Subject: Patrol robot for yards and car parks

We guard depots, car parks and campuses at night, and can't find enough people to walk the rounds. We need a six-wheeled security patrol robot that drives the round with cameras and sensors on board, and also carries kit for the guard on duty. We expect to take about a hundred a year.

It works outdoors all year, so IP55. It should drive at 5 km/h or more, climb 25 degree banks empty, and take 200 kg on its deck up 7 degree ramps. It must stay put on both when the power fails. Speed cushions mean 70 mm of clearance under the belly at full load. It has to pass 800 mm doors, turn on the spot in a 1.2 m aisle, and move straight sideways into its bay. Our docks supply 48 V, and a round lasts three hours.

The cameras must look over a parked car, from 1.4 m or higher, and also from at least 250 mm lower, through its windows. For the van, it must go below 1.5 m in height and weigh under 100 kg.

People will lean on it. Allow for 400 N against the middle of the bumper, 200 N forward at just over a metre up, and someone sitting on the rear edge (800 N). If it touches a person while creeping at 0.2 m/s, it must stop before anything hard reaches them. It also needs a stop button within easy reach.

The battery must come out, and the fuses and computer must be reachable, without stripping the machine.

This is a premium product: reliability comes before price. It will be built by a small sheet-metal and machining firm with two fitters, and there is no money for large moulds.

**Design reasoning**

**What the wheels must do**

I take 90 kg for the robot, so 290 kg laden: 290 × 9.81 / 6 = 474 N a wheel if the load is spread. If all 200 kg stands on the rear of the deck, a rear wheel sees about 760 N. I size the corners for that.

Sideways travel settles the layout. Six fixed wheels, steered by skidding, would be cheapest. But they can't go sideways, and turning on the spot must drag four corner tyres: 4 × 474 × 0.8 × 0.28 m = 425 N m. Six motors of 6 N m on 76 mm tyres give only 36 / 0.076 × 0.285 = 135 N m. Steering just the corners still drags the middle pair sideways. So all six wheels drive and steer through ±90 degrees, and all six corners are one unit, those on the right turned half round. At a hundred robots a year, that makes at least six hundred of each corner piece, which pays for jigs.

Axles are 280 apart and the track is 570. Going up 7 degrees laden takes 2845 × sin 7° + 57 N of rolling drag = 404 N, or 5.1 N m a wheel. Going up 25 degrees empty takes 5.0 N m. A direct-drive hub motor of 6 N m, 12 peak, covers both, and the peak covers uneven sharing. At 210 rpm it gives 1.67 m/s. A geared motor beside the wheel would be lighter for its torque, but it would stick out there and need room to swing with the steering. Inside the hub there is also room for a spring-applied brake.

**Steering over the tyre, springs beside it**

The steering axis passes through the tyre's middle, so a straight push on the wheel doesn't turn it. Scrubbing a 43 mm tyre on the spot takes about 474 × 0.8 × 0.014 = 5.3 N m, or 8.5 N m at the worst rear wheel. A 0.1 N m motor through 100:1 gives 8 N m after losses, 15 peak. The spindle turns in two back-to-back 20 × 42 angular contact bearings. A skidding rear tyre pushes 608 N at the floor, 205 below the bearing seat: 125 N m on a 20 mm section is 159 MPa, so the spindle is 42CrMo4. A ring magnet on it gives the true heading at power-up.

A single swing arm would tilt the steering axis by its whole 34 degree swing. Two equal, parallel arms of 85 mm keep it upright and give 50 mm of wheel travel. Two shocks stand on the lower outer pivot, one ahead of the arms and one behind, so the weight goes into them without bending the arms. The arms take side, drive and braking forces, and the tilt from a wheel that stands 90 mm further out: about 3.0 kN along an arm when a loaded tyre skids. At 6.9 N/mm each, the wheel sinks about 6 mm empty and 30 laden. Arms, brackets, uprights and legs are milled 6061. The pins are hardened, because they run in thin lined bushes.

**Frame, battery and deck**

Two rails of 25 × 25 × 2.5 S355 tube stand 318 apart, joined by three cross tubes, and the corners bolt up under them. The battery, 48 V and 35 Ah, could lie in the deck, but that would lift 10 kg by 200 mm and bury it under the electronics. It hangs under the cross tubes in a folded steel tray instead, with its bottom 146 above the floor.

The deck is a folded 2 mm steel pan on eight posts, with corner plates, bulkhead and rim welded in. The payload goes from lid and hatch through rim, walls, floor and posts to the frame. Over the rear bay lies a 3 mm aluminium hatch. With 2000 N spread over its opening, 199 mm in the short direction, it sees about 60 MPa.

The bumper beam hangs on two cranked steel strips. Each takes 200 N at 110 below the rail. A bare 25 × 3 strip would see 22,000 / 37.5 = 587 MPa, so each has a 6 mm rib welded on, which brings it to 164 MPa.

**Eyes at two heights**

A fixed mast can't look over a roof and through a window, so the head rises 300 mm. A belt lift would need a brake. A Tr8 × 2 screw on a stepper holds by itself, and the moving 3 kg or so needs 30 N against 200 rated. The carriage runs on two 12 mm rods inside an 80 × 120 × 4 column. The 200 N push, 710 above the column's foot, gives 142,000 / 40,900 = 3.5 MPa, so the lift's room sets the column's size, not strength. Three equal hollow servos of 2 N m pan, roll and tilt the head. Even 1 kg hung 40 mm off an axis needs only 0.4 N m.

**What the shop can make**

Flat and folded pieces are laser-cut, with the inner bend radius equal to the sheet's thickness. Seats that must line up within one piece are bored in one set-up. The two large shells are vacuum-formed ABS, which needs only a simple raised tool. The shoulder's sides lean 3 degrees to leave it. Head shell, stop pods and aerial bracket are printed nylon. Only the tyre and the hub cap get moulds, both small and used six times a robot. Motors, brakes, reducers, dampers, servos, sensors and computer are bought.

**Leads, assembly, service**

Each wheel has two leads, one for the hub and one for the steering, looping over the rail to sealed M12 plugs on its own drive case. The motor lead is gripped on the leg and clipped on the housing, with slack between for full lock. The head's lead rises in a fixed tube and goes on as a coil inside the neck, which stretches with the lift.

The frame is welded and coated first. Drive cases, posts and bumper follow, then the six finished corners, the tray, the deck, nose and tail, the lift, the shells and the head. The rear bay is closed after that, and the wheels' leads are plugged in at the end. Ten screws open the bay, and fuses, computer and control board lie directly below. The battery drops out with its tray after twelve M5 screws, the two lower nose screws, the bumper's two and the charging plug in the tail. The other leads are unplugged on the floor.

**Check against the brief**

- Speed: met, 6 km/h.
- Slopes: with the wheels evenly loaded, both are within the rated torque. But kit on the rear deck, or the steep bank, takes the weight off the front wheels. The other four then need up to 404 N × 0.076 / 4 = 7.7 N m, over the rated 6 but under the peak of 12. How long they can hold that, grip and tipping are to be tested.
- Holding without power: six brakes of 15 N m give 1184 N at the tyres, or 789 N with the front wheels light, against 373 N needed. To be tested, see below.
- Belly: met. The bumper hangers are the lowest sprung pieces, at 79 mm with all springs fully compressed. The legs reach down to 56, but right beside the wheels, and rise over a bump with them.
- Doors: met as drawn, 649 wide over the bumper, 731 with the wheels turned across and the arms level. The side edges asked for below leave 800 − 767 = 33 mm at most: to be tested.
- Aisle: met as drawn, the bumper's corners sweep a 1.05 m circle; to be worked out again with the axles further apart. Sideways: met.
- Cameras: met. The lowest lens stands at about 1.26 m and rises 300 mm.
- Height: met, 1349 lowered and level, 1375 with the head tilted fully up.
- Mass: the budget is 80 kg, and my sum of the pieces comes nearer 89. Met either way as drawn. The added edges, the charger and the longer frame must keep within the 11 kg left: to be weighed.
- Endurance: 1680 Wh × 0.8 / 310 W = 4.3 h, to be tested.
- Docks: two sprung contacts in the tail lead to the 48 V battery. It is full only at about 54 V, so a steady 48 V won't fill it: a step-up charger must go in, unless the buyer's docks give more. To be tested on a dock.
- Payload of 200 kg: met for strength at rest, except in the rim's lip (see the rear edge below), with the hatch at 60 MPa of 5052's 160 and the rear cross tube at 760 × 180 / 1540 = 89 of S355's 355. With all of it on the hatch, the rear springs use practically all their travel and may reach the bump stops, more so up a ramp. Until stiffer rear springs are worked out, heavy kit belongs as far forward as it will go.
- Bumper push: met at the middle, 164 MPa in hangers of S355 and 400 × 318 / 4 / 392 = 81 in the beam, good for 170. At the beam's tip, one hanger would take about 590 N, or 480 MPa, and bend: it needs a thicker rib.
- Push up high: the column's 8 mm foot sees 142,000 / 150 × 75 / 1280 = 55 MPa, half of what welded 6061 takes, but 200 N × 1.07 m = 214 N m comes close to tipping 80 kg over its front wheels (220 N m). As the springs let it lean, it may tip: to be tested on level ground, and missed on a down slope. The axles must stand further apart; how far has to be worked out from the weighed centre of gravity and the springs' lean, on a 7 degree ramp too. That uses up some of the aisle's spare 0.15 m.
- Sitting on the rear edge: 800 N lands close to the rim and the rear posts, and not behind the rear axle. Not shown for the rim's 2 mm lip: under two spacers it sees about 400 × 9 / 17 = 210 MPa, near DC01's yield. That must be worked out closely, or the lip stiffened.
- Touching a person: the edge has 28 mm of travel. Contact takes about 6, the 35 ms delay 7 and laden braking 5, so 18 in all. To be tested going forwards. Missed going backwards or sideways: there is no edge on those sides. Edges must go across the rear, clear of the charging contacts, and along both sides. Each needs a safety input of its own: when the robot backs off from one, only that one may be muted. At the sides they need 18 mm ahead of the turned tyres, so 731 + 2 × 18 = 767 mm at least, tight in the doors. What carries them there, and how the dock reaches its contacts over the rear one, has to be worked out.
- Stop button: met, one on each side, 750 above the floor. With the right one alone, someone on the left would have to reach round a body 304 wide. The two are wired in series, so either stops the robot.
- IP55: to be tested. The body shell's rim pushes up into the foam seal under the shoulder. Held by its side alone, the foam could give way, so a ring of 3 mm ABS is bonded in above it. The deck's blind standoffs have no interference with their holes, but their heads clinch into the sheet; whether that keeps spray out, the test must show. Heat and frost: not shown. The deck's warmth in summer sun must be worked out, and the battery must refuse charge below 0 °C.
- Access to battery, fuses and computer: met.
- Cost: not costed. A hundred a year leaves the two fitters about 2.5 days a robot, to be timed on the first.
- Reliability: not shown. Leads, bushes and brakes need a life test.

The largest risk is in two bought units. Ordinary brakes of this size give 2 to 5 N m, and ordinary reducers 3 to 5. At 5 N m the brakes hold 395 N with all six wheels loaded, but only 263 N with the front ones light, less than the slopes need. The stop from 0.2 m/s would use the whole edge. Both units must be made to order and proved on first samples.

The wider axle spacing, the edges at the rear and sides, the charger, the stiffer springs and the thicker ribs aren't in the model that follows. All hold up its release, and so does the rim's lip until it is worked out.

design.py (build123d, millimetres) builds the pieces and their assembly, and ends with product, the parts list, where each made piece names the folder of its shop programs. Its other words: bodies: what moves as one, the first standing still; joins: how the copies of a body hold; joints: a tree, each at 0 in the pose drawn; stops: copies that meet at the end of a range; loops: pins that close a linkage; couples: gears, screws, belts and cables; rolls: how it runs on the floor; springs: their two ends; cables: drawn only; order: each copy with the way it comes from, and how far; show: about six seconds of the product at work; along: threaded on before the wire is fixed; carries: the load of its use; yearly: how many are made in a year; spec: the ratings, loads, sizes and flows of such a product; drives: what moves each axis; tools: tool points with their payload. Part 1 of 5:

FILE: design.py
"""Six-wheeled security patrol robot. x forward, y left, z up."""
import functools
import math

from build123d import *


# ---- Layout
AXLE_PITCH, HALF_TRACK, TYRE_R = 280, 285, 76
CORNERS = {"front left": (1, 1, 0), "middle left": (0, 1, 0), "rear left": (-1, 1, 0),
           "front right": (1, -1, -46), "middle right": (0, -1, 0), "rear right": (-1, -1, 28)}  # axle, side, steering angle
STEER_RANGE = 90
PITCH = {3: 0.5, 4: 0.7, 5: 0.8, 6: 1, 8: 1.25}  # ISO metric coarse
CLEAR = {3: 3.4, 4: 4.5, 5: 5.5, 6: 6.6, 8: 9}  # ISO 273 medium
LEAD = 0.5  # lead-in chamfer
SHEET = 2  # sheet thickness and inner bend radius
CLINCH_HOLE, RIVET_HOLE, RIVET_HEAD = 5.4, 7, 1  # M4 clinch nuts in sheet, M5 blind rivet nuts in tube
MOTOR_LEAD, SUPPLY_LEAD, STEERING_LEAD, NOTCH, NOTCH_SEAL = 5, 6, 7, 10, (10.6, 4)  # a fixed lead leaves its case through a split seal in a notch
THIN_GASKET, THIN_GAP = 1.5, 1  # foam, squeezed by a third
WELD_GAP, LEAD_BENDS = 0.2, 3.2  # leads are laid with bends of so many diameters

# ---- Frame
TUBE, TUBE_WALL, TUBE_R = 25, 2.5, 3
RAIL_Y, RAIL_Z, RAIL_REAR, RAIL_FRONT = 159, 260, -375, 390
RAIL_IN, RAIL_MID = RAIL_Y - TUBE / 2, RAIL_Z + TUBE / 2
CROSS_X = (-265, -110, 265)
BOLT_X, BOLT_IN_Y, KEY_HOLE = 15, 130, 14  # bracket bolts; their heads sit inside the tubes
GUARD, GUARD_WALL, GUARD_X = 20, 2, (-365, 373)
GUARD_RUN, GUARD_R, GUARD_BEND, GUARD_END = 45, 60, 35, 35
STUB_X, STUB_L, STUB_HOLE = 320, 60, (-18, 7)  # short sockets for the fairings, along the rails' inner faces
SEAT_X, SEAT_Y, SEAT_T = (CROSS_X[1] + TUBE / 2, 130), 110, 6
POST_D, POST_X, POST_Y = 25, (-74, 115), 122
FRONT_POST_Y, REAR_POST_Y = 40, 105  # posts on the end cross tubes carry the column's toe and the deck's rear wall
TRAY_L, TRAY_Z, TRAY_FOOT, TRAY_MOUTH, TRAY_FLANGE, TRAY_EAR = 566, 146, 48, 65, 81, 96  # the ears pass between the suspension brackets
TRAY_TOP = RAIL_Z - RIVET_HEAD  # the tray hangs on the heads of its nuts
TRAY_H, TRAY_SCREW_Y, DRAIN_D = TRAY_TOP - TRAY_Z, (75, 89), 8
STRAP_X, STRAP_Y, STRAP_W, STRAP_T = (-195, 170), 74.5, 25, 4
BATTERY, PAD_T, END_PAD, END_PAD_AT = (500, 86, 104), 3.5, (30, 80), (-24, 54)  # the pads as squeezed
BATTERY_PLUG, BATTERY_PLUG_AT, BATTERY_POLES = (80, 30, 16), (115, -28), 14  # all leads that leave the tray have a plug
LINE_PLUG, EDGE_PLUG_AT, CHARGING_PLUG_AT = (14, 44), (70, 20, 279), (-303, 14, 227)
GLAND_AT, GLAND_D = (22, 22), 12
BEAM_X, BEAM_Z, BEAM_DEEP, BEAM_H, EDGE_DEEP, EDGE_WALL = 379, 150, 15, 30, 34, 3
BEAM_RUN, BEAM_R, BEAM_BEND, BEAM_END, EDGE_END, EDGE_LEAD_Y = 165, 200, 7, 121, 131, 70
HANGER_T, HANGER_W, HANGER_RIB = 3, 25, (6, 7, 12)  # the rib's thickness and its depth at rail and beam: it stays 28 behind the edge's face
NOSE_HALF, NOSE_Z, NOSE_X = 47, (187, 452), (330, 390)
NOSE_TABS, NOSE_TAB_Y, TAB_L = (245, 388), 56, 24
NOSE_CAP_X, NOSE_CAP_H, NOSE_CAP_SCREWS = (298, 388), 30, (315, 365)
TAIL_HALF, TAIL_DEEP, TAIL_Z, TAIL_TABS, TAIL_TAB_Y = 76, 40, (184, 414), (368, 400), 87
CONTACT_Y, CONTACT_Z = 48, 210
SHELF_X, SHELF_Z, SHELF_W, SHELF_L = (-215, -157, 161, 219), 292, 56, 124
SHELF_PILOT, SHELF_PIN, SHELF_PIN_X, SHELF_WASHER = 10.3, (3, 6), 19, (5.3, 15, 2)  # each shelf lies flat on the rail, over its nut's head and a pin
DRIVE, DRIVE_WALL, DRIVE_SCREW_Y, DRIVE_NOTCH_X, CONVERTER_H = (56, 118, 39), 3, 55, 13, 29  # the wires have 12 to turn in under their plugs
SOCKET_THREAD, SOCKET_Z, SOCKET_FLANGE, PLUG_D, PLUG_L = (12, 1.5), 12, 3, 15, 24  # sealed M12 sockets in each drive's outer end
DRIVE_BOARD, DRIVE_BOARD_HOLES, DRIVE_BOARD_R, DRIVE_BOSS = (48, 100), (40, 92), 4.5, 6

# ---- Suspension: places are (y, z) on the left side
ARM_L, ARM_W, ARM_T, EYE_D, DROOP, ARM_SWING = 85, 36, 12, 16, 19, 34
ARM_POCKET = (24, 56, 3)
OUTER_PIVOT, UPPER_PIVOT, SHOCK_TOP = (195, 125), (25, 69), (189, 277)  # the upper pivots are measured from the lower
INNER_PIVOT = (OUTER_PIVOT[0] - ARM_L * math.cos(math.radians(DROOP)), OUTER_PIVOT[1] + ARM_L * math.sin(math.radians(DROOP)))
PIN_D, PIN_GROUND, BUSH_D, BUSH_L, BUSH_FLANGE = 8, 7.96, 10, 7.5, 15
FORK_W, FORK_GAP, WINDOW_R = 54, 38.4, 5.5
BRACKET_WINDOWS = ((-12, 15), (20, 32), (37, 49), (54, 84))
UPRIGHT_WINDOWS = ((-20, 16), (22, 49), (55, 81))
UPRIGHT_BACK, UPRIGHT_SEAT, UPRIGHT_TOP = 23, 41, 122
SPACER_D, SPACER_L, SHOCK_EYE_W, CROSS_PIN_L = 15, 17, 14, 116.4
SHOCK_X = FORK_W / 2 + SPACER_L + SHOCK_EYE_W / 2 + 0.1
SHOCK_L = math.dist(OUTER_PIVOT, SHOCK_TOP)
BUMP = math.radians(ARM_SWING - DROOP)
SHOCK_STROKE = SHOCK_L - math.dist((INNER_PIVOT[0] + ARM_L * math.cos(BUMP), INNER_PIVOT[1] + ARM_L * math.sin(BUMP)), SHOCK_TOP)
SHOCK_SEAT, SHOCK_TUBE = 20, 80
SPRING_D, SPRING_WIRE, SPRING_COILS, SPRING_PRELOAD = 23, 3, 15, 1  # 6.9 N/mm: of its 50 mm the wheel sinks 6 empty and 30 with 200 kg
SPRING_L = SHOCK_L - 2 * SHOCK_SEAT

# ---- Steering: heights above the floor
LEG_W, LEG_IN, LEG_OUT, LEG_ARM, LEG_TOP, LEG_NOSE = 40, -51, -39, 170, 188, 19
LEG_SCREWS, SPIGOT_D, STOP_PIN_R, STOP_PIN_D, STOP_PIN_L = 23, 10, 27, 6, 30
CABLE_PLATE, CABLE_PLATE_Z, CABLE_PLATE_HOLES, GROOVE = (38, 28), 59, (26, 18), (7, 6.2)  # the plate grips the motor's lead through a rubber sleeve
LEAD_CLIP_AT, LEAD_CLIP_REACH = (-39, 24), 9  # y and height of the clip's screw on the housing's side
HOUSING_D, HOUSING_Z, HOUSING_H, HOUSING_SKIRT, STOP_LUG = 58, 200, 43, 5, 150
HOUSING_BACK = OUTER_PIVOT[0] + UPRIGHT_SEAT - HALF_TRACK
HOUSING_W, HOUSING_RIB_R, HOUSING_RIB_D, BLEND_R = FORK_W - 4, 27, 9, 7.5
HEADING_Y, HEADING_SENSOR, HEADING_RING = 26, (6, 16), (42, 47, 4)  # a probe in the outer rib reads a ring magnet on the spindle: the wheel's true heading
HOUSING_SCREWS = [(x, z) for x in (-14, 14) for z in (15, 33)]
KING_BEARING, KING_SEAL = (20, 42, 12), (25, 35, 4)  # two 7004 A, back to back
REDUCER_D, REDUCER_PCD, REDUCER_RATIO, TANG = 46, 50, 100, (14, 10)
BLOCK, BLOCK_Z, BLOCK_SCREWS = (46, 74), 262, (37, 65)
BASE_T, CASE_T, LID_T = 7, 21, 8
FLUTE_Y, FLUTE_DEEP = 12, 0.8
BASE_POCKET = (12, 27, 2.5)  # a pocket under each corner of the block: where it begins in x and y, and its depth
MOTOR_D, MOTOR_STACK, MOTOR_SEAT, MOTOR_BORE, MOTOR_PILOT = 40, 8, 5, 17, 38
ROTOR_BEARING = (6, 15, 5)  # 696
ENCODER_BOARD, ENCODER_HOLES, BOARD_T = (36, 58), ((13, 24), (-13, -24)), 1.6

# ---- Wheel: z runs outward from the tyre's middle
TYRE_W, RIM_R, TREAD, TREAD_PITCHES, TYRE_STRETCH = 43, 55, 3, 12, 2.2  # the bore is drawn as moulded; it stretches on to the rim
HUB_BEARING, HUB_SEAL = (15, 32, 9), (15, 24, 4)  # 6002
RING_R, RING_Z, STATOR_R, STATOR_SLOTS, MAGNETS, STATOR_BORE = 47, (-15, 18), 41.5, 27, 30, 17
STATOR_HOLLOW, SLOT_R, TOOTH, END_WINDING = 22.5, (25, 40), 4.2, (26, 38.5, 4)  # 1360 mm2 of slot: 6 N m take 7.5 A/mm2 and lose 48 W
HUB_FACE, HUB_ROOM_R, HUB_SEATS, HUB_SCREW_R, HUB_SCREWS = -17, 39.5, (-23, 23), 51, 6
RING_STOP_R, STATOR_WEB, STATOR_HUB_R, STATOR_HUB_END = STATOR_R + 2, (-4, 1), 11.5, 12  # the shoulders hold only the ring's iron, 2 clear of the stator
BRAKE_D, BRAKE_Z, BRAKE_HEX, BRAKE_SCREW_R = 70, (23.2, 31.3), 38, 17  # spring-applied, in the stator's hollow and the shell's dome
BRAKE_DISC, BRAKE_DISCS, DISC_GAP, HEX_PLAY, HEX_LEAD = (66, 1.5), (25.2, 28.1), 0.05, 0.2, 0.8  # both discs slide on the shell's hexagon; their four gaps are the armature's lift
BRAKE_LEAD, BRAKE_WAY = 2, 5  # the coil's lead and its hole in the stator's web
BRAKE_CORE, BRAKE_THREAD = (STATOR_BORE / 2 + 0.1, STATOR_HUB_END + 0.3), 5.5  # past the stator's hub the magnet's core reaches in to the axle; the threads end under the coil
AXLE_THREAD, AXLE_FLATS, AXLE_TIP, AXLE_BORE, AXLE_PORT = (12, 1.25), 10, -69, 6.5, (-21, -6)
LEAD_BEND = 3 * MOTOR_LEAD
WASHER_D, WASHER_TAB, THRUST_WASHER, LEAD_SEAL_L = 26, 18, (12.2, 24, 1.5), 6  # the thrust washer and the seals

# ---- Deck and body
DECK_Z, DECK_H, DECK_L, DECK_LIP = 350, 130, TRAY_L, 18
DECK_SIDE = ((DECK_L / 2, 150), (232, 224), (-200, 256), (-DECK_L / 2, 145))  # the left corners, from the front
DECK_FLOOR, DECK_TOP = DECK_Z + SHEET, DECK_Z + DECK_H
BULKHEAD_X, ARCH, SIDE_WINDOW = -62, (200, 92), (140, 215, 18, 92)  # it ties the side walls to the middle posts; the windows' y and z
RIM_BAR, SPLIT_X, HATCH_T = (-66, -18), -43, 3  # the lid ends on a bar of the rim; behind it a hatch opens the whole rear bay
WING_X, WING_IN, WING_DROP = 178, 138, 10  # a cover hangs under each side of the deck and keeps the wheels' spray off its vents
WING_SCREWS = ((-110, 145), (-110, 220), (100, 150), (100, 205))  # from inside the deck
GASKET_T, GASKET_GAP = 3, 2  # foam, squeezed by a third
SWITCH_Y, SWITCH_Z, SWITCH_SCREWS, SWITCH_BODY = -52, 97, 18, (46, 46, 60)  # the main switch, in the rear wall
PANEL, PANEL_DEEP = {"Release button": (19, 0), "Reset button": (16, 36), "Rescue socket": (16, 70)}, 26  # size and y, beside it
SONAR_D, SONAR_FACE, SONAR_Z, SONAR_SIDE, SONAR_REAR_Y = 20, 32, 28, (-178, -35, 108), 122
SONAR_SEAL, SONAR_GAP = 1, 0.8  # a rubber ring under each sonar's flange, and its height as squeezed
GROMMET_D, GROMMET_X, GROMMET_R, PORT_D, PORT_LEAD_Y = 40, (-45, 62), 10, 18, 3
BATTERY_LEAD, EDGE_LEAD, NOSE_LEAD = 7, 5, 4
SHOULDER_LOOM, LOOM_TOP, SHOULDER_PLUG, SHOULDER_PLUG_AT = 14, (20, 40, 610), (30, 70), (-120, 40, 433)  # the shoulder's ten leads end in one plug under the hatch
CONTROL_BOARD, CONTROL_HOLES, CONTROL_AT, STANDOFF_H = (150, 100), (140, 90), (-157, -127), 8  # under the hatch
COMPUTER, COMPUTER_AT, COMPUTER_EAR, COMPUTER_HOLES = (160, 190, 58), (-163, 69), (11, 70), (171, 50)  # it lifts out through the hatch
CASE_PLUGS = [(x, 42) for x in (*range(-56, 25, 16), 43, 59.5)]  # on the control board: six drives, then the two converters
PLUGS = {"battery": (-51, 1), "contactor": (-11, 1), "chopper": (14, 1), "release": (58, 0),
         **{name: (x, -42) for name, x in (("sonars", -56), ("inertial units", -40), ("lamps", -26), ("lift driver", -12), ("head", 3), ("safety relay", 27), ("computer", 53))}}
UNITS = {"Contactor": ((64, 40, 56), (35, -152)), "Router": ((90, 60, 26), (30, 110)), "Inertial unit": ((40, 30, 16), (5, 185), (55, 185)), "Lift driver": ((80, 50, 30), (150, 178)),
         "Safety relay": ((100, 45, 72), (160, -175)), "Brake chopper": ((90, 40, 30), (35, -196))}  # size and places
FAN, FAN_AT, FAN_HOLES, VENT_AT, FILTER_MAT = 60, (-150, 200), 50, (-150, -205), (56, 42, 6)
SHELL_Z, SHELL_WALL, FORM_DRAFT = DECK_TOP + GASKET_GAP + SHEET, 3, 3
SHELL_ROWS = ((GASKET_GAP, 108, 292, 390, 90), (75, 107.5, 283, 364, 78), (148, 107, 274, 326, 62), (221, 106, 262, 290, 46))  # height, middle x, length, width, corner
LID_OPENING = (226, 310, 70, (102, 0, 0))  # under the shell
CLIP_X, CLIP_W, CLIP_Z, CLIP_FOOT, CLIP_GAP = (65, 150), 24, 18, 16, 0.15  # four clips hold the shell on the lid
SHOULDER, SHOULDER_X, SHOULDER_Z, SHOULDER_R, SHOULDER_WALL, COLLAR_H = (280, 304, 102), 105, 698, 50, 3, 20
STOP_X, STOP_Z, POD_FLATS, POD_H, POD_PANEL, POD_SCREW, STOP_HOLE = 137, 750, 56, 38, 20, 26.5, 22.3  # 22 mm panel hole, IEC 60947-5-1
AERIAL_X, AERIAL_BLOCK, AERIALS = 184, (28, 56, 36), ((-9, 8, 12), (2, -8, 5))  # x, z and whip angle of each aerial
AERIAL_FLARE = (26, 8)  # the bracket's front sweeps out so far, to a toe of this height
LAMP_Y, LAMP_D, SPEAKER_Y, SPEAKER_D = 65, 40, 60, 50
ROOF_UNITS = {"Satellite aerial": (56, 18, (60, 90)), "Weather sensor": (44, 40, (60, -88))}
LIDAR, LIDAR_Z, LIDAR_REACH, LIDAR_SHELF, LIDAR_SCREWS, LIDAR_PORT = (103, 72), 884, 62, (90, 58), (50, 24), (195, 90)  # it stands ahead of the column
COLLAR_GAP, COLLAR_SEAL, RIM_SEAL = 3, (4.5, 16), (12, 10, 3)  # foam: thickness and height; width, height and squeeze

# ---- Neck and head
NECK_X, COLUMN, COLUMN_WALL, COLUMN_R, COLUMN_TOP = 150, (80, 120), 4, 10, 1090
FOOT_SIDE, FOOT_T, DRAIN_X = ((-55, 140), (-15, 140), (127, 56)), 8, 170  # the foot's left corners
COLUMN_PLAY = 0.7  # a side, in the tube as extruded
COLUMN_Z = DECK_FLOOR + FOOT_T
LIFT_STROKE, LIFT_Z, LIFT_T, LIFT_LEAD, BUFFER_L = 300, 620, 8, 2, 13
SLIDE, ROD_D, ROD_Y, BALL_BUSH, GUIDE_BUSH = (70, 110), 12, 42, (21, 30), (65, 18)
GUIDE_SPREAD = 80  # raised, the carriage stays so much further under the guide bush
CARRIAGE_T, CAP_T, CAP_SPIGOT = 40, 10, 16
CARRIAGE_Z = LIFT_Z + LIFT_T + BUFFER_L
ROD_L = CARRIAGE_T + LIFT_STROKE + 2 * BUFFER_L + GUIDE_SPREAD
NECK_D, NECK_WALL, NECK_TOP, NECK_SPIGOT, NECK_CAP_T, WIPER = 60, 2, 1150, 18, 6, (68, 6)
NECK_L = NECK_TOP - CARRIAGE_Z - CARRIAGE_T
NEMA_HOLES, NEMA_PILOT, NUT_HOLES, END_SWITCH_AT, FLAG_AT, MOTOR_DROP = 31, 22, 16, (20, 46), (20, 36), 18  # NEMA 17
HEAD_LEAD, CABLE_TUBE, CABLE_TUBE_X, COIL_R, COIL_TURNS = 6, (12, 1, 385), -19.5, 18, 7  # the head's lead rises in a fixed tube and goes on as a coil inside the neck
SERVO_D, SERVO_L, SERVO_OUT, SERVO_BORE, SERVO_PCD, SERVO_OUT_PCD = 46, 40, 44, 10, 36, 20
GIMBAL_T, PAN_BACK, PAN_RISE, TILT_X, TILT_Y = 4, 105, 85, 104, 62
YOKE_T, PAN_BLEND, ARM_BLEND = 10, 40, 16  # the head's lowest mode is near 50 Hz, above the tread's 42 at full speed
PAN_GRIP_Z, ARM_GRIP_X = 30, 30  # the lead is gripped here, 230 apart, and lies loose in the roll servo: 110 deg/m at full roll
HEAD_ROWS = ((-62, 44, 50, 20), (-48, 88, 98, 38), (-18, 113, 125, 44), (22, 116, 128, 42), (72, 104, 96, 30))  # x, width, height, corner
HEAD_WALL, HEAD_PLUG, FACE_T = 2.5, 28, 3
FACE_GASKET, FACE_GAP = 1, 0.8
CAMERA, CAMERA_HOLES, FACE_SCREWS = 30, 11, ((0, 39), (34, -26), (-34, -26))
CAMERAS = {"Night camera": (22, 16, 16), "Telephoto camera": (-22, 16, 20), "Thermal camera": (0, -20, 18)}  # y, z, lens

UP, DOWN, AHEAD, BACK, LEFT, RIGHT = (0, 0, 1), (0, 0, -1), (1, 0, 0), (-1, 0, 0), (0, 1, 0), (0, -1, 0)
ON = (Align.CENTER, Align.CENTER, Align.MIN)


# ---- Sketches and features that many pieces share
def outline(points, plane=Plane.XY):
    """A closed sketch through points; a third number rounds that corner."""
    with BuildSketch(plane) as sketch:
        Polygon(*[p[:2] for p in points], align=None)
        for p in points:
            if len(p) > 2:
                fillet(sketch.vertices().sort_by_distance(p[:2])[0], p[2])
    return sketch.sketch


def strip(middle, t, plane):
    """The section of bent sheet along its middle line, with an inner radius of one thickness."""
    ways = [(Vector(b) - Vector(a)).normalized() for a, b in zip(middle, middle[1:])]
    sides = {1: [], -1: []}
    for p, a, b in zip(middle, ways[:1] + ways, ways + ways[-1:]):
        mitre, turn = Vector(-a.Y - b.Y, a.X + b.X) / (1 + a.dot(b)), a.cross(b).Z
        for side, points in sides.items():
            q = Vector(p) + mitre * side * t / 2
            points.append((q.X, q.Y, t if turn * side > 0 else 2 * t) if abs(turn) > 1e-6 else (q.X, q.Y))
    return outline(sides[1] + sides[-1][::-1], plane)


def half(profile):
    """A (radius, z) profile, to be revolved about z."""
    return outline(profile, Plane.XZ)


def oblong(length, width, r, at=(0, 0, 0), plane=Plane.XY):
    with BuildSketch(plane.offset(at[2])) as sketch:
        with Locations(at[:2]):
            RectangleRounded(length, width, r)
    return sketch.sketch


def grid(size, z=0, at=(0, 0)):
    return [(at[0] + i * size[0] / 2, at[1] + j * size[1] / 2, z) for i in (1, -1) for j in (1, -1)]


def circle(r, count, z=0, start=0):
    return [(r * math.cos(a), r * math.sin(a), z) for a in (math.radians(start + 360 * k / count) for k in range(count))]


def holes(d, depth, places, along=DOWN, lead=0):
    with Locations(*[Plane(p, z_dir=along) for p in places]):
        Cylinder(d / 2, depth, align=ON, mode=Mode.SUBTRACT)
        if lead:
            Cone(d / 2 + lead, d / 2, lead, align=ON, mode=Mode.SUBTRACT)


def tapped(d, depth, places, along=DOWN):
    """Blind threads, drilled three pitches deeper."""
    holes(d, depth, places, along)
    holes(d - PITCH[d], depth + 3 * PITCH[d], places, along)


def block(x, y, z, mode=Mode.ADD):
    with Locations((sum(x) / 2, sum(y) / 2, sum(z) / 2)):
        Box(abs(x[1] - x[0]), abs(y[1] - y[0]), abs(z[1] - z[0]), mode=mode)


def disc(d, z0, z1, mode=Mode.ADD):
    with Locations((0, 0, z0)):
        Cylinder(d / 2, z1 - z0, align=ON, mode=mode)


def flats(across, z):
    for s in (1, -1):
        block((s * across / 2, s * across * 2), (-across * 2, across * 2), z, Mode.SUBTRACT)


def turned(profile):
    with BuildPart() as piece:
        revolve(half(profile), Axis.Z)
    return piece.part


def sleeve(bore, d, length):
    return turned([(bore / 2, 0), (d / 2, 0), (d / 2, length), (bore / 2, length)])


def box_section(w, h, wall, r, plane):
    with BuildSketch(plane) as section:
        RectangleRounded(w, h, r)
        RectangleRounded(w - 2 * wall, h - 2 * wall, max(r - wall, 0.5), mode=Mode.SUBTRACT)
    return section.sketch


# ---- Frame
RAIL_BOLTS = [k * AXLE_PITCH + s * BOLT_X for k in (-1, 0, 1) for s in (-1, 1)]


def rail(side):
    with BuildPart() as piece:
        extrude(box_section(TUBE, TUBE, TUBE_WALL, TUBE_R, Plane.YZ.offset(RAIL_REAR)), RAIL_FRONT - RAIL_REAR)
        holes(KEY_HOLE, TUBE / 2, [(x, 0, TUBE / 2) for x in RAIL_BOLTS])
        holes(CLEAR[8], TUBE / 2, [(x, 0, 0) for x in RAIL_BOLTS])
        holes(RIVET_HOLE, TUBE / 2, [(x, -side * TUBE / 2, 0) for x in SHELF_X], (0, side, 0))
        holes(SHELF_PIN[0], TUBE / 2, [(x - side * SHELF_PIN_X, -side * TUBE / 2, 0) for x in SHELF_X], (0, side, 0))
    return piece.part


def make_left_rail():
    return rail(1)


def make_right_rail():
    return rail(-1)


def make_cross_tube():
    with BuildPart() as piece:
        extrude(box_section(TUBE, TUBE, TUBE_WALL, TUBE_R, Plane.XZ), RAIL_IN, both=True)
        holes(KEY_HOLE, TUBE / 2, [(0, s * BOLT_IN_Y, TUBE / 2) for s in (1, -1)])
        holes(CLEAR[8], TUBE / 2, [(0, s * BOLT_IN_Y, 0) for s in (1, -1)])
        holes(RIVET_HOLE, TUBE / 2, [(0, s * y, 0) for s in (1, -1) for y in TRAY_SCREW_Y])
    return piece.part


def end_cross_tube(post_y):
    with BuildPart() as piece:
        add(make_cross_tube())
        holes(KEY_HOLE, TUBE / 2, [(0, s * post_y, -TUBE / 2) for s in (1, -1)], UP)
        holes(CLEAR[8], TUBE / 2, [(0, s * post_y, 0) for s in (1, -1)], UP)
    return piece.part


def make_front_cross_tube():
    return end_cross_tube(FRONT_POST_Y)


def make_rear_cross_tube():
    return end_cross_tube(REAR_POST_Y)


def make_stub_tube():
    """x points to the rail's end, and z away from the rail."""
    with BuildPart() as piece:
        extrude(box_section(GUARD, GUARD, GUARD_WALL, TUBE_R, Plane.YZ), STUB_L / 2, both=True)
        holes(STUB_HOLE[1], GUARD / 2, [(STUB_HOLE[0], 0, GUARD / 2)])
    return piece.part


def make_guard_tube():
    with BuildPart() as piece:
        with BuildLine() as path:
            run = Line((0, 0), (0, GUARD_RUN))
            bend = JernArc(run @ 1, run % 1, GUARD_R, GUARD_BEND)
            Line(bend @ 1, bend @ 1 + (bend % 1) * GUARD_END)
        sweep(box_section(GUARD, GUARD, GUARD_WALL, TUBE_R, Plane.XZ), path.line)
    return piece.part


def make_seat_plate():
    with BuildPart() as piece:
        extrude(outline([(SEAT_X[0], SEAT_Y), (SEAT_X[1], SEAT_Y, 4), (SEAT_X[1], RAIL_IN), (SEAT_X[0], RAIL_IN)]), SEAT_T / 2, both=True)
        holes(CLEAR[8], SEAT_T, [(x, POST_Y, SEAT_T / 2) for x in POST_X] + [(s * BOLT_X, BOLT_IN_Y, SEAT_T / 2) for s in (1, -1)])
    return piece.part


HANGER_BACK, HANGER_LOW = BEAM_X - RAIL_FRONT, BEAM_Z - RAIL_MID


def make_bumper_hanger():
    """Closes the rail's front end, runs down behind the beam and hooks under it."""
    t, back, low = HANGER_T / 2, HANGER_BACK, HANGER_LOW
    under = low - BEAM_H / 2 - HANGER_T - t
    with BuildPart() as piece:
        extrude(strip([(t, TUBE / 2), (t, -TUBE), (back - t, low + BEAM_H), (back - t, under), (back + BEAM_DEEP, under)], HANGER_T, Plane.XZ), HANGER_W / 2, both=True)
        holes(CLEAR[5], HANGER_T, [(back, 0, low)], BACK)
    return piece.part


def make_hanger_rib():
    """Welded on to the hanger's front, from the rail down to the beam."""
    (t, shallow, deep), top, front, back, knee, foot = HANGER_RIB, TUBE / 2 - 3, HANGER_T + 0.05, HANGER_BACK + 0.05, HANGER_LOW + BEAM_H - 0.2, HANGER_LOW + BEAM_H / 2 + 2
    with BuildPart() as piece:
        extrude(outline([(front, top), (front, -TUBE - 0.2, 2 * HANGER_T), (back, knee, HANGER_T), (back, foot), (back + deep, foot, 3),
                         (front + shallow, -2 * TUBE, 20), (front + shallow, top, 4)], Plane.XZ), t / 2, both=True)
    return piece.part


def bumper_path(end):
    with BuildLine() as path:
        Line((0, -BEAM_RUN), (0, BEAM_RUN))
        for s in (1, -1):
            bend = JernArc((0, s * BEAM_RUN), (0, s), BEAM_R, s * BEAM_BEND)
            Line(bend @ 1, bend @ 1 + (bend % 1) * end)
    return Wire(path.edges())


def across_end(path):
    """The plane at the bumper's right end: its x points forward and its y up."""
    k = min((0, 1), key=lambda k: (path @ k).Y)
    out = (path % k) * (2 * k - 1)
    return Plane(path @ k, Vector(UP).cross(out), out)


BEAM_SIDE = [(-BEAM_DEEP / 2, BEAM_H / 2), (BEAM_DEEP / 2, BEAM_H / 2), (BEAM_DEEP / 2, 10), (5.5, 10), (5.5, 12), (-1.5, 12)]
BEAM_SECTION = BEAM_SIDE + [(x, -z) for x, z in BEAM_SIDE[::-1]]  # a lipped channel for the edge's foot


def make_bumper_beam():
    path = bumper_path(BEAM_END)
    with BuildPart() as piece:
        sweep(outline(BEAM_SECTION, across_end(path)), path)
        holes(5, BEAM_DEEP / 2, [(-BEAM_DEEP / 2, s * RAIL_Y, 0) for s in (1, -1)], AHEAD)
        holes(6, BEAM_DEEP / 2, [(-BEAM_DEEP / 2, EDGE_LEAD_Y, 0)], AHEAD)
    return piece.part


def make_safety_edge():
    path, x, h = bumper_path(EDGE_END), BEAM_DEEP / 2, BEAM_H / 2
    side = [(1.5, 9), (5.5, 10.7), (5.5, 10), (x, 10), (x, h), (x + EDGE_DEEP, h, 9)]
    hollow = bumper_path(EDGE_END - EDGE_WALL)  # its ends are closed
    with BuildPart() as piece:
        sweep(outline(side + [(p[0], -p[1], *p[2:]) for p in side[::-1]], across_end(path)), path)
        sweep(oblong(EDGE_DEEP - 2 * EDGE_WALL, BEAM_H - 2 * EDGE_WALL, 6, (x + EDGE_DEEP / 2, 0, 0), across_end(hollow)), hollow, mode=Mode.SUBTRACT)
    return piece.part


def make_tray():
    top = TRAY_H - SHEET / 2
    side = [(TRAY_FOOT, SHEET / 2), (TRAY_MOUTH, top), (TRAY_EAR, top)]
    with BuildPart() as piece:
        extrude(strip([(-y, z) for y, z in side[::-1]] + side, SHEET, Plane.YZ), TRAY_L / 2, both=True)
        with BuildSketch():
            Rectangle(TRAY_L + 2, 2 * TRAY_FLANGE)
            with Locations(*[(x, 0) for x in CROSS_X]):
                RectangleRounded(TUBE, 2 * TRAY_EAR - 1, 4)
        extrude(amount=TRAY_H + 1, both=True, mode=Mode.INTERSECT)
        holes(CLEAR[5], SHEET, [(x, s * y, TRAY_H) for x in CROSS_X for y in TRAY_SCREW_Y for s in (1, -1)])
        holes(CLEAR[4], SHEET, [(x, s * STRAP_Y, TRAY_H) for x in STRAP_X for s in (1, -1)])
    return piece.part


def make_tray_end():
    lean = (TRAY_MOUTH - TRAY_FOOT) / (TRAY_H - SHEET)
    foot, top = TRAY_FOOT - SHEET / 2 + 0.1, TRAY_H - SHEET
    mouth = foot + lean * (top - SHEET)
    with BuildPart() as piece:
        extrude(outline([(-foot, SHEET, 3), (foot, SHEET, 3), (mouth, top), (-mouth, top)]), SHEET / 2, both=True)
        holes(GLAND_D + 0.3, SHEET, [(*GLAND_AT, SHEET / 2)])
        holes(DRAIN_D, SHEET, [(0, SHEET, SHEET / 2)])
        holes(CLINCH_HOLE, SHEET, [(s * NOSE_TAB_Y, NOSE_TABS[0] - TRAY_Z, SHEET / 2) for s in (1, -1)])
    return piece.part


def make_battery_strap():
    with BuildPart() as piece:
        extrude(oblong(STRAP_W, 2 * TRAY_FLANGE, 3), STRAP_T)
        holes(4, STRAP_T, [(0, s * STRAP_Y, STRAP_T) for s in (1, -1)])
    return piece.part


NOSE_LEAN = math.degrees(math.atan2(NOSE_X[1] - NOSE_X[0], NOSE_Z[1] - NOSE_Z[0]))
NOSE_FACE = Plane((NOSE_X[0] - TRAY_L / 2, 0, NOSE_Z[0]), LEFT, Vector(AHEAD).rotate(Axis.Y, NOSE_LEAN))  # x across, y up the slope
DEPTH_CAMERA_Y, DEPTH_SCREWS, NOSE_SLOT_Y, NOSE_LIDAR_X = 140, 33, 250, 348


def tabs(half_width, reach, heights, screw_y):
    """Feet, folded outward from both cheeks on to the plane x = 0."""
    for s in (1, -1):
        y = s * (half_width - SHEET / 2)
        for z in heights:
            extrude(strip([(4 * SHEET, y), (SHEET / 2, y), (SHEET / 2, s * reach)], SHEET, Plane.XY.offset(z)), TAB_L / 2, both=True)
    holes(CLEAR[4], SHEET, [(0, s * screw_y, z) for s in (1, -1) for z in heights], AHEAD)


def make_nose():
    y, slope = NOSE_HALF - SHEET / 2, math.hypot(NOSE_X[1] - NOSE_X[0], NOSE_Z[1] - NOSE_Z[0])
    section = Plane(NOSE_FACE.origin, LEFT, -NOSE_FACE.y_dir)
    with BuildPart() as piece:
        extrude(strip([(-y, -160), (-y, -SHEET / 2), (y, -SHEET / 2), (y, -160)], SHEET, section), -slope - 40)
        block((3 * SHEET, 200), (-60, 60), (0, NOSE_Z[1] + 60), Mode.INTERSECT)
        top = NOSE_FACE.from_local_coords((0, slope - 2, 0))
        knee = top - NOSE_FACE.z_dir * 3 * SHEET
        extrude(outline([(0, knee.Z), (knee.X, knee.Z), (top.X + NOSE_FACE.z_dir.X, top.Z + NOSE_FACE.z_dir.Z), (200, 600), (0, 600)], Plane.XZ), 60, both=True, mode=Mode.SUBTRACT)
        tabs(NOSE_HALF, NOSE_TAB_Y + 7, NOSE_TABS, NOSE_TAB_Y)
        extrude(oblong(52, 16, 5, (0, DEPTH_CAMERA_Y, 0), NOSE_FACE), -SHEET, mode=Mode.SUBTRACT)
        extrude(oblong(72, 18, 5, (0, NOSE_SLOT_Y, 0), NOSE_FACE), -SHEET, mode=Mode.SUBTRACT)
        holes(CLEAR[3], SHEET, [NOSE_FACE.from_local_coords((s * DEPTH_SCREWS, DEPTH_CAMERA_Y, 0)) for s in (1, -1)], -NOSE_FACE.z_dir)
        holes(CLINCH_HOLE, 2 * NOSE_HALF, [(x - TRAY_L / 2, NOSE_HALF, NOSE_Z[1] - 16) for x in NOSE_CAP_SCREWS], RIGHT)
    return piece.part


def make_nose_cap():
    y, top = NOSE_HALF + SHEET / 2, 2 * SHEET
    with BuildPart() as piece:
        extrude(strip([(-y, top - NOSE_CAP_H), (-y, top - SHEET / 2), (y, top - SHEET / 2), (y, top - NOSE_CAP_H)], SHEET, Plane.YZ.offset(NOSE_CAP_X[0])), NOSE_CAP_X[1] - NOSE_CAP_X[0])
        fillet(piece.edges().filter_by(Axis.Y).group_by(Axis.Z)[0], 6)
        holes(CLEAR[4], 3 * NOSE_HALF, [(x, y + SHEET, -16) for x in NOSE_CAP_SCREWS], RIGHT)
        holes(CLEAR[4], SHEET, [(NOSE_LIDAR_X, s * 18, top) for s in (1, -1)])
    return piece.part


def make_tail():
    x, y = TAIL_DEEP - SHEET / 2, TAIL_HALF - SHEET / 2
    with BuildPart() as piece:
        extrude(strip([(3 * SHEET, -y), (x, -y), (x, y), (3 * SHEET, y)], SHEET, Plane.XY.offset(TAIL_Z[0])), TAIL_Z[1] - TAIL_Z[0])
        tabs(TAIL_HALF, TAIL_TAB_Y + 8, TAIL_TABS, TAIL_TAB_Y)
        for s in (1, -1):
            extrude(oblong(23, 17, 2, (s * CONTACT_Y, CONTACT_Z, TAIL_DEEP), Plane.YZ), -SHEET, mode=Mode.SUBTRACT)
        holes(CLEAR[3], SHEET, [(TAIL_DEEP, s * CONTACT_Y, CONTACT_Z + k * 15) for s in (1, -1) for k in (1, -1)], BACK)
    return piece.part


def make_drive_shelf():
    """y runs inboard from the rail's inner face."""
    with BuildPart() as piece:
        extrude(strip([(SHEET / 2, RAIL_Z + 3 - SHELF_Z), (SHEET / 2, SHEET / 2), (SHELF_L, SHEET / 2)], SHEET, Plane.YZ), SHELF_W / 2, both=True)
        holes(SHELF_PILOT, SHEET, [(0, 0, RAIL_MID - SHELF_Z)], LEFT)
        holes(SHELF_PIN[0] + 0.4, SHEET, [(SHELF_PIN_X, 0, RAIL_MID - SHELF_Z)], LEFT)
        holes(CLEAR[4], SHEET, [(0, SHELF_L - DRIVE[1] / 2 + s * DRIVE_SCREW_Y, SHEET) for s in (1, -1)])
    return piece.part


DRIVE_FLOOR, DRIVE_BOARD_THREAD = DRIVE[2] - DRIVE_WALL - DRIVE_BOSS, (3, 5.5)
SOCKETS = [(s * DRIVE_NOTCH_X, -DRIVE[1] / 2, SOCKET_Z) for s in (1, -1)]


def make_drive_housing():
    """Open side down; the board hangs from four corner pads."""
    w, l = DRIVE_BOARD[0] / 2 + 1, DRIVE_BOARD[1] / 2 + 1
    with BuildPart() as piece:
        extrude(oblong(*DRIVE[:2], 4), DRIVE[2])
        extrude(oblong(2 * w, 2 * l, WINDOW_R), DRIVE_FLOOR, mode=Mode.SUBTRACT)
        with BuildSketch() as well:
            Rectangle(2 * w, 2 * l - 20)
            Rectangle(2 * w - 20, 2 * l)
            fillet([v for v in well.vertices() if abs(v.X) > w - 1 or abs(v.Y) > l - 1], WINDOW_R)
        extrude(amount=DRIVE_FLOOR + DRIVE_BOSS, mode=Mode.SUBTRACT)
        block((DRIVE_NOTCH_X - NOTCH / 2, DRIVE_NOTCH_X + NOTCH / 2), (0, DRIVE[1]), (0, NOTCH), Mode.SUBTRACT)  # the supply lead's way
        holes(SOCKET_THREAD[0], DRIVE[1] / 2, SOCKETS, LEFT)
        tapped(4, 8, [(0, s * DRIVE_SCREW_Y, 0) for s in (1, -1)], UP)
        tapped(*DRIVE_BOARD_THREAD, grid(DRIVE_BOARD_HOLES, DRIVE_FLOOR), UP)
    return piece.part


def board(size, r, places):
    with BuildPart() as piece:
        extrude(oblong(*size, r), BOARD_T)
        holes(3.2, BOARD_T, [(*p[:2], BOARD_T) for p in places])
    return piece.part


def make_drive_board():
    return board(DRIVE_BOARD, DRIVE_BOARD_R, grid(DRIVE_BOARD_HOLES))


def make_encoder_board():
    return board(ENCODER_BOARD, 4, ENCODER_HOLES)


def make_control_board():
    return board(CONTROL_BOARD, 3, grid(CONTROL_HOLES))


# ---- Suspension
def windows(spans):
    for z0, z1 in spans:
        extrude(oblong(FORK_GAP, z1 - z0, WINDOW_R, (0, (z0 + z1) / 2, 0), Plane.XZ), 2 * ARM_L, both=True, mode=Mode.SUBTRACT)


def pivots(places):
    for s in (1, -1):
        holes(PIN_D, FORK_W / 2, [(s * FORK_W / 2, y, z) for y, z in places], (-s, 0, 0), LEAD)


BRACKET_SEAT, BRACKET_STEP = RAIL_Z - INNER_PIVOT[1], RAIL_Y + TUBE / 2 - INNER_PIVOT[0]
BRACKET_LUG = (SHOCK_TOP[0] - INNER_PIVOT[0], SHOCK_TOP[1] - INNER_PIVOT[1])


def make_bracket():
    """Its origin is the lower pivot. It lies under the rail and steps up outside it to the shocks' pin."""
    y, z = BRACKET_LUG
    with BuildPart() as piece:
        extrude(outline([(-17, -16, 3), (1, -16, 6), (13, -2, 8), (39, 66, 10), (39, 93, 7.5), (62, 93, 10), (y + 10, z - 8, 10), (y + 10, z + 10, 9),
                         (BRACKET_STEP, z + 10, 3), (BRACKET_STEP, BRACKET_SEAT), (6, BRACKET_SEAT), (6, 90, 3), (14, 78, 7.5)], Plane.YZ), FORK_W / 2, both=True)
        windows(BRACKET_WINDOWS)
        pivots([(0, 0), UPPER_PIVOT, BRACKET_LUG])
        holes(8, 26, [(s * BOLT_X, y - INNER_PIVOT[0], BRACKET_SEAT) for s in (1, -1) for y in (RAIL_Y, BOLT_IN_Y)])
    return piece.part


def make_upright():
    """Its origin is the lower outer pivot. A cross groove takes the steering housing."""
    lip, z = UPRIGHT_SEAT + 2, HOUSING_Z - OUTER_PIVOT[1]
    with BuildPart() as piece:
        extrude(outline([(-13, -9, 7), (11, -9, 8), (33, 54, 10), (lip, 70, 6), (lip, UPRIGHT_TOP, 1), (UPRIGHT_BACK, UPRIGHT_TOP, 3),
                         (UPRIGHT_BACK, 83, 7.5), (15, 72, 10)], Plane.YZ), FORK_W / 2, both=True)
        block((-FORK_W, FORK_W), (UPRIGHT_SEAT, lip), (z + HOUSING_SKIRT - 0.1, z + HOUSING_H + 0.1), Mode.SUBTRACT)
        windows(UPRIGHT_WINDOWS)
        pivots([(0, 0), UPPER_PIVOT])
        holes(CLEAR[5], UPRIGHT_SEAT - UPRIGHT_BACK, [(x, UPRIGHT_SEAT, z + h) for x, h in HOUSING_SCREWS], RIGHT)
    return piece.part


def make_wishbone():
    with BuildPart() as piece:
        with BuildSketch(Plane.YZ) as side:
            with Locations((0, 0), (ARM_L, 0)):
                Circle(EYE_D / 2)
            with Locations((ARM_L / 2, 0)):
                Rectangle(ARM_L, ARM_T)
            fillet([v for v in side.vertices() if abs(abs(v.Y) - ARM_T / 2) < 0.01], WINDOW_R)
        extrude(amount=ARM_W / 2, both=True)
        extrude(oblong(*ARM_POCKET[:2], WINDOW_R, (0, ARM_L / 2, -ARM_T / 2)), ARM_POCKET[2], mode=Mode.SUBTRACT)
        for s in (1, -1):
            holes(BUSH_D, ARM_W / 2, [(s * ARM_W / 2, y, 0) for y in (0, ARM_L)], (-s, 0, 0), LEAD)
    return piece.part


def rod_profile(d, length):
    r, z = d / 2, length / 2
    return [(0, -z), (r - LEAD, -z), (r, LEAD - z), (r, z - LEAD), (r - LEAD, z), (0, z)]


def tapped_rod(profile, thread, depth):
    end = profile[-1][1]
    with BuildPart() as piece:
        revolve(half(profile), Axis.Z)
        tapped(thread, depth, [(0, 0, end)])
        tapped(thread, depth, [(0, 0, -end)], UP)
    return piece.part


PIVOT_PIN = rod_profile(PIN_GROUND, FORK_W - 0.4)  # shorter than the fork, so that its screws clamp it there
CROSS_PIN, PIN_THREAD = rod_profile(PIN_GROUND, CROSS_PIN_L), (5, 12)
SPACER = [(PIN_D / 2 + 0.1, 0), (SPACER_D / 2 - LEAD, 0), (SPACER_D / 2, LEAD), (SPACER_D / 2, SPACER_L - LEAD), (SPACER_D / 2 - LEAD, SPACER_L), (PIN_D / 2 + 0.1, SPACER_L)]


def make_pivot_pin():
    return tapped_rod(PIVOT_PIN, *PIN_THREAD)


def make_cross_pin():
    return tapped_rod(CROSS_PIN, *PIN_THREAD)


def make_spacer():
    return turned(SPACER)


def make_spring():
    return sleeve(SPRING_D - 2 * SPRING_WIRE, SPRING_D, SPRING_L)


def make_bush():
    return turned([(PIN_D / 2, 1), (PIN_D / 2, 1 - BUSH_L), (BUSH_D / 2, 1 - BUSH_L), (BUSH_D / 2, 0), (BUSH_FLANGE / 2, 0), (BUSH_FLANGE / 2, 1)])


def shock_end(length):
    """An eye at the origin with its spring seat, and a tube along z."""
    Cylinder(SPACER_D / 2, SHOCK_EYE_W, rotation=(0, 90, 0))
    revolve(half([(0, 5), (6, 5), (6, 10), (10, 12), (10, SHOCK_SEAT - 4), (12.5, SHOCK_SEAT - 3), (12.5, SHOCK_SEAT), (7.5, SHOCK_SEAT), (7.5, length), (0, length)]), Axis.Z)
    Cylinder(PIN_D / 2, SHOCK_EYE_W, rotation=(0, 90, 0), mode=Mode.SUBTRACT)


def make_damper_body():
    with BuildPart() as piece:
        shock_end(SHOCK_TUBE)
        disc(12, SHOCK_TUBE - SHOCK_STROKE - 16, SHOCK_TUBE - 8, Mode.SUBTRACT)
        disc(6.1, SHOCK_TUBE - 8, SHOCK_TUBE, Mode.SUBTRACT)
    return piece.part


def make_damper_rod():
    with BuildPart() as piece:
        disc(11.9, SHOCK_TUBE - 16, SHOCK_TUBE - 8)
        disc(6, SHOCK_TUBE - 8, SHOCK_L - 10)
    return piece.part


def make_damper_eye():
    with BuildPart() as piece:
        shock_end(SHOCK_SEAT + 1.5)
        disc(6, 10, SHOCK_SEAT + 2, Mode.SUBTRACT)
    return piece.part


# ---- Steering
LEAD_CLIP_SCREWS, LEAD_CLIP_THREAD = {s: (s * HOUSING_W / 2, *LEAD_CLIP_AT) for s in (1, -1)}, (3, 6)


def ribbed_barrel():
    with BuildSketch() as barrel:
        Circle(HOUSING_D / 2)
        with PolarLocations(HOUSING_RIB_R, 3, 45, 135):
            Circle(HOUSING_RIB_D / 2)
        fillet([v for v in barrel.vertices() if v.Y > 1 and abs(math.hypot(v.X, v.Y) - HOUSING_D / 2) < 0.01], BLEND_R)
    return barrel.sketch

def make_steering_housing():
    r, barrel = HOUSING_D / 2, ribbed_barrel()
    with BuildPart() as piece:
        with BuildSketch(Plane.XY.offset(HOUSING_SKIRT)) as plan:
            add(barrel)
            Rectangle(HOUSING_W, -HOUSING_BACK, align=(Align.CENTER, Align.MAX))
            fillet([v for v in plan.vertices() if HOUSING_BACK + 1 < v.Y < -1], 12)
        extrude(amount=HOUSING_H - HOUSING_SKIRT)
        with BuildSketch() as skirt:  # its lug ends the steering
            add(barrel)
            Polygon((0, 0), *[(3 * r * math.sin(a), 3 * r * math.cos(a)) for a in map(math.radians, (STOP_LUG / 2, 0, -STOP_LUG / 2))], align=None, mode=Mode.INTERSECT)
            Circle(r - 6)
            fillet([v for v in skirt.vertices() if v.Y > 1 and math.hypot(v.X, v.Y) < r - 5], 3.2)
        extrude(amount=HOUSING_SKIRT)
        holes(HEADING_SENSOR[0], HOUSING_H, [(0, HEADING_Y, HOUSING_H)])
        for s, screw in LEAD_CLIP_SCREWS.items():
            tapped(*LEAD_CLIP_THREAD, [screw], (-s, 0, 0))
        holes(KING_BEARING[1], HOUSING_H - HOUSING_SKIRT, [(0, 0, HOUSING_H)], lead=LEAD)
        holes(KING_SEAL[1], HOUSING_SKIRT, [(0, 0, 0)], UP, LEAD)
        tapped(3, 9, circle(REDUCER_PCD / 2, 4, HOUSING_H, 45))
        tapped(5, 14, [(x, HOUSING_BACK, z) for x, z in HOUSING_SCREWS], LEFT)
    return piece.part


SPINDLE_SEAT = HOUSING_Z + HOUSING_SKIRT - LEG_TOP
SPINDLE_NUT = SPINDLE_SEAT + 2 * KING_BEARING[2]
SPINDLE_FLANGE, TANG_Z, TANG_L, THREAD_R = 10, SPINDLE_NUT + 7, 8, 9.98  # M20 x 1, 6g
RING_SEAT_R, RING_SEAT_Z = HEADING_RING[0] / 2 - 0.03, SPINDLE_FLANGE - HEADING_RING[2]
SPINDLE = [(0, -4), (SPIGOT_D / 2 - LEAD, -4), (SPIGOT_D / 2 - 0.02, -3.5), (SPIGOT_D / 2 - 0.02, 0), (22.5, 0), (23, LEAD), (23, RING_SEAT_Z),
           (RING_SEAT_R, RING_SEAT_Z), (RING_SEAT_R, SPINDLE_FLANGE - LEAD), (RING_SEAT_R - LEAD, SPINDLE_FLANGE),
           (KING_SEAL[0] / 2, SPINDLE_FLANGE), (KING_SEAL[0] / 2, SPINDLE_SEAT - LEAD), (KING_SEAL[0] / 2 - 0.3, SPINDLE_SEAT), (KING_BEARING[0] / 2, SPINDLE_SEAT),
           (KING_BEARING[0] / 2, SPINDLE_NUT - 0.5), (THREAD_R, SPINDLE_NUT - 0.3), (THREAD_R, TANG_Z - 0.7), (THREAD_R - 0.7, TANG_Z), (TANG[0] / 2, TANG_Z), (TANG[0] / 2, TANG_Z + TANG_L - LEAD), (TANG[0] / 2 - LEAD, TANG_Z + TANG_L), (0, TANG_Z + TANG_L)]


def make_spindle():
    with BuildPart() as piece:
        revolve(half(SPINDLE), Axis.Z)
        flats(TANG[1], (TANG_Z + 0.5, TANG_Z + TANG_L))
        holes(5, SPINDLE_FLANGE, grid((LEG_SCREWS, LEG_SCREWS), SPINDLE_FLANGE))
    return piece.part


def make_leg():
    """Its origin is the wheel's centre; the axle drops into a slot from below."""
    arm, top, r = LEG_ARM - TYRE_R, LEG_TOP - TYRE_R, LEG_W / 2
    with BuildPart() as piece:
        extrude(outline([(LEG_IN, -r), (LEG_OUT, -r), (LEG_OUT, arm, 8), (LEG_NOSE, arm), (LEG_NOSE, top), (LEG_IN + 11, top), (LEG_IN, top - 11)], Plane.YZ), r, both=True)
        fillet(piece.edges().filter_by(Axis.Y).group_by(Axis.Z)[0], 14)
        fillet(piece.edges().filter_by(Axis.Z).group_by(Axis.Y)[-1], 7)
        with BuildSketch(Plane.XZ):
            SlotCenterPoint((0, -r), (0, 3.4), AXLE_FLATS + 0.1)
        extrude(amount=-LEG_IN, mode=Mode.SUBTRACT)
        extrude(oblong(GROOVE[0], 62, GROOVE[0] / 2 - 0.1, (0, CABLE_PLATE_Z, -LEG_IN), Plane.XZ), -GROOVE[1], mode=Mode.SUBTRACT)
        holes(3, LEG_OUT - LEG_IN, [(x, LEG_IN, z) for x, z, _ in grid(CABLE_PLATE_HOLES, at=(0, CABLE_PLATE_Z))], LEFT)
        holes(CLEAR[5], top - arm, grid((LEG_SCREWS, LEG_SCREWS), top))
        holes(SPIGOT_D, top - arm, [(0, 0, top)], lead=LEAD)
        holes(STOP_PIN_D, top - arm, [(0, -STOP_PIN_R, top)])
    return piece.part


def make_cable_plate():
    with BuildPart() as piece:
        extrude(oblong(*CABLE_PLATE, 3), SHEET)
        holes(CLEAR[3], SHEET, grid(CABLE_PLATE_HOLES, SHEET))
    return piece.part


ROTOR_SEAT = ROTOR_BEARING[1] - 0.014  # N7


def block_plan():
    """The three layers of the motor's block have two flutes down each side."""
    with BuildSketch() as plan:
        RectangleRounded(*BLOCK, 3)
        with GridLocations(BLOCK[0] + 2 * (BLEND_R - FLUTE_DEEP), 2 * FLUTE_Y, 2, 2):
            Circle(BLEND_R, mode=Mode.SUBTRACT)
    return plan.sketch


def make_motor_base():
    with BuildPart() as piece:
        extrude(block_plan(), BASE_T)
        disc(MOTOR_PILOT - 0.05, BASE_T, BASE_T + 1)
        holes(ROTOR_SEAT, ROTOR_BEARING[2], [(0, 0, BASE_T + 1)], lead=LEAD)
        holes(12, BASE_T, [(0, 0, BASE_T)])
        holes(CLEAR[3], BASE_T, circle(REDUCER_PCD / 2, 4, BASE_T, 45) + [(0, HEADING_Y, BASE_T)])
        holes(6, 3.2, circle(REDUCER_PCD / 2, 4, BASE_T, 45))
        with BuildSketch():
            with GridLocations(2 * BASE_POCKET[0] + BLOCK[0], 2 * BASE_POCKET[1] + BLOCK[0], 2, 2):
                RectangleRounded(BLOCK[0], BLOCK[0], 3.5)
        extrude(amount=BASE_POCKET[2], mode=Mode.SUBTRACT)
        holes(3, BASE_T, grid(BLOCK_SCREWS, BASE_T))
    return piece.part


def make_motor_case():
    with BuildPart() as piece:
        extrude(block_plan(), CASE_T)
        holes(MOTOR_D + 0.05, CASE_T - MOTOR_SEAT, [(0, 0, CASE_T)], lead=LEAD)
        holes(MOTOR_PILOT, CASE_T, [(0, 0, CASE_T)])
        for s in (1, -1):  # room for the plugs
            extrude(oblong(18, 22, 3.5, (0, s * 22, CASE_T)), -NOTCH, mode=Mode.SUBTRACT)
        block((-NOTCH / 2, NOTCH / 2), (-BLOCK[1], -23), (CASE_T - NOTCH, CASE_T), Mode.SUBTRACT)  # cable way
        holes(CLEAR[3], CASE_T, grid(BLOCK_SCREWS, CASE_T) + [(0, HEADING_Y, CASE_T)])
        tapped(3, 7, [(x, -y, CASE_T) for x, y in ENCODER_HOLES])
    return piece.part


def make_motor_lid():
    with BuildPart() as piece:
        extrude(block_plan(), LID_T)
        extrude(oblong(ENCODER_BOARD[0] + 1, ENCODER_BOARD[1] + 1, 3.5), 5, mode=Mode.SUBTRACT)
        holes(CLEAR[3], LID_T, grid(BLOCK_SCREWS, LID_T))
        holes(6, 3.2, grid(BLOCK_SCREWS, LID_T))
    return piece.part


SHAFT_R, SHAFT_END, SHAFT_FLAT = ROTOR_BEARING[0] / 2 - 0.015, -14, 2.5  # bonded in its bearing
SHAFT_SEAT = MOTOR_SEAT - 1
SHAFT_TOP, MAGNET = SHAFT_SEAT + MOTOR_STACK + 5, (6, 2.5)
ROTOR_SHAFT = [(0, SHAFT_END), (SHAFT_R - LEAD, SHAFT_END), (SHAFT_R, SHAFT_END + LEAD), (SHAFT_R, 0), (4, 0), (4, 2), (9.5, 2), (9.5, SHAFT_SEAT), (MOTOR_BORE / 2 - 0.02, SHAFT_SEAT),
               (MOTOR_BORE / 2 - 0.02, SHAFT_SEAT + MOTOR_STACK - LEAD), (MOTOR_BORE / 2 - LEAD, SHAFT_SEAT + MOTOR_STACK), (4.5, SHAFT_SEAT + MOTOR_STACK), (4.5, SHAFT_TOP), (0, SHAFT_TOP)]


def make_rotor_shaft():
    with BuildPart() as piece:
        revolve(half(ROTOR_SHAFT), Axis.Z)
        block((SHAFT_FLAT, SHAFT_R), (-SHAFT_R, SHAFT_R), (SHAFT_END, SHAFT_END + 7), Mode.SUBTRACT)
        holes(MAGNET[0] + 0.1, 2, [(0, 0, SHAFT_TOP)])
    return piece.part


REDUCER_H = BLOCK_Z - HOUSING_Z - HOUSING_H
REDUCER_FOOT = LEG_TOP + TANG_Z + 1 - HOUSING_Z - HOUSING_H


def make_reducer_case():
    """Its spigot holds the bearings down in the housing."""
    r, foot = KING_BEARING[1] / 2 - 0.02, HOUSING_SKIRT + 2 * KING_BEARING[2] - HOUSING_H
    with BuildPart() as piece:
        revolve(half([(18, foot), (r, foot), (r, 0), (REDUCER_D / 2, 0), (REDUCER_D / 2, REDUCER_H), (5.97, REDUCER_H), (5.97, REDUCER_H + 1.5), (5, REDUCER_H + 1.5),
                      (5, REDUCER_H - 3), (18, REDUCER_H - 3)]), Axis.Z)
        with Locations(*circle(REDUCER_PCD / 2, 4, 0, 45), *circle(HEADING_Y, 2, 0, 90)):
            Cylinder(3.5, REDUCER_H, align=ON)
        holes(CLEAR[3], REDUCER_H, circle(REDUCER_PCD / 2, 4, REDUCER_H, 45) + [(0, HEADING_Y, REDUCER_H)])
    return piece.part


def make_reducer_output():
    with BuildPart() as piece:
        disc(35.8, REDUCER_FOOT, 6)
        with BuildSketch(Plane.XY.offset(REDUCER_FOOT)):
            Circle(TANG[0] / 2 + 0.03)
            Rectangle(TANG[1] + 0.06, 2 * TANG[0], mode=Mode.INTERSECT)
        extrude(amount=TANG_L, mode=Mode.SUBTRACT)
    return piece.part


def make_reducer_input():
    with BuildPart() as piece:
        disc(35.6, 6.5, 11)
        disc(9.8, 11, REDUCER_H + 0.5)
        with BuildSketch(Plane.XY.offset(12.5)):
            Circle(SHAFT_R + 0.02)
            with Locations((SHAFT_FLAT + 0.02, 0)):
                Rectangle(2, 8, align=(Align.MIN, Align.CENTER), mode=Mode.SUBTRACT)
        extrude(amount=10, mode=Mode.SUBTRACT)
    return piece.part


def make_steering_stator():
    return turned([(12.75, 0), (14, 0), (14, -3.5, 1), (18.3, -3.5, 1), (18.3, 0), (MOTOR_D / 2, 0), (MOTOR_D / 2, MOTOR_STACK), (18.3, MOTOR_STACK),
                   (18.3, MOTOR_STACK + 3.5, 1), (14, MOTOR_STACK + 3.5, 1), (14, MOTOR_STACK), (12.75, MOTOR_STACK)])


def make_lock_nut():
    """KM4, M20 x 1."""
    with BuildPart() as piece:
        revolve(half([(10, 0), (13, 0), (16, 1.5), (16, 6), (10, 6)]), Axis.Z)
        with PolarLocations(16, 4):
            Box(4, 4, 12, mode=Mode.SUBTRACT)
    return piece.part


# ---- Wheel
def tyre_section():
    crown, w, bead = TYRE_R - TREAD, TYRE_W / 2, RIM_R - TYRE_STRETCH
    with BuildSketch(Plane.XZ) as section:
        with BuildLine():
            tread = ThreePointArc((crown - 2.2, -14), (crown, 0), (crown - 2.2, 14))
            for k, s in enumerate((-1, 1)):
                TangentArc(tread @ k, (crown - 10.5, s * w), tangent=(tread % k) * s)
                Polyline((crown - 10.5, s * w), (RIM_R + 3, s * w), (RIM_R + 3, s * 21), (RIM_R + 2.2, s * 19), (bead, s * 19))
            Line((bead, -19), (bead, 19))
        make_face()
    return section.sketch
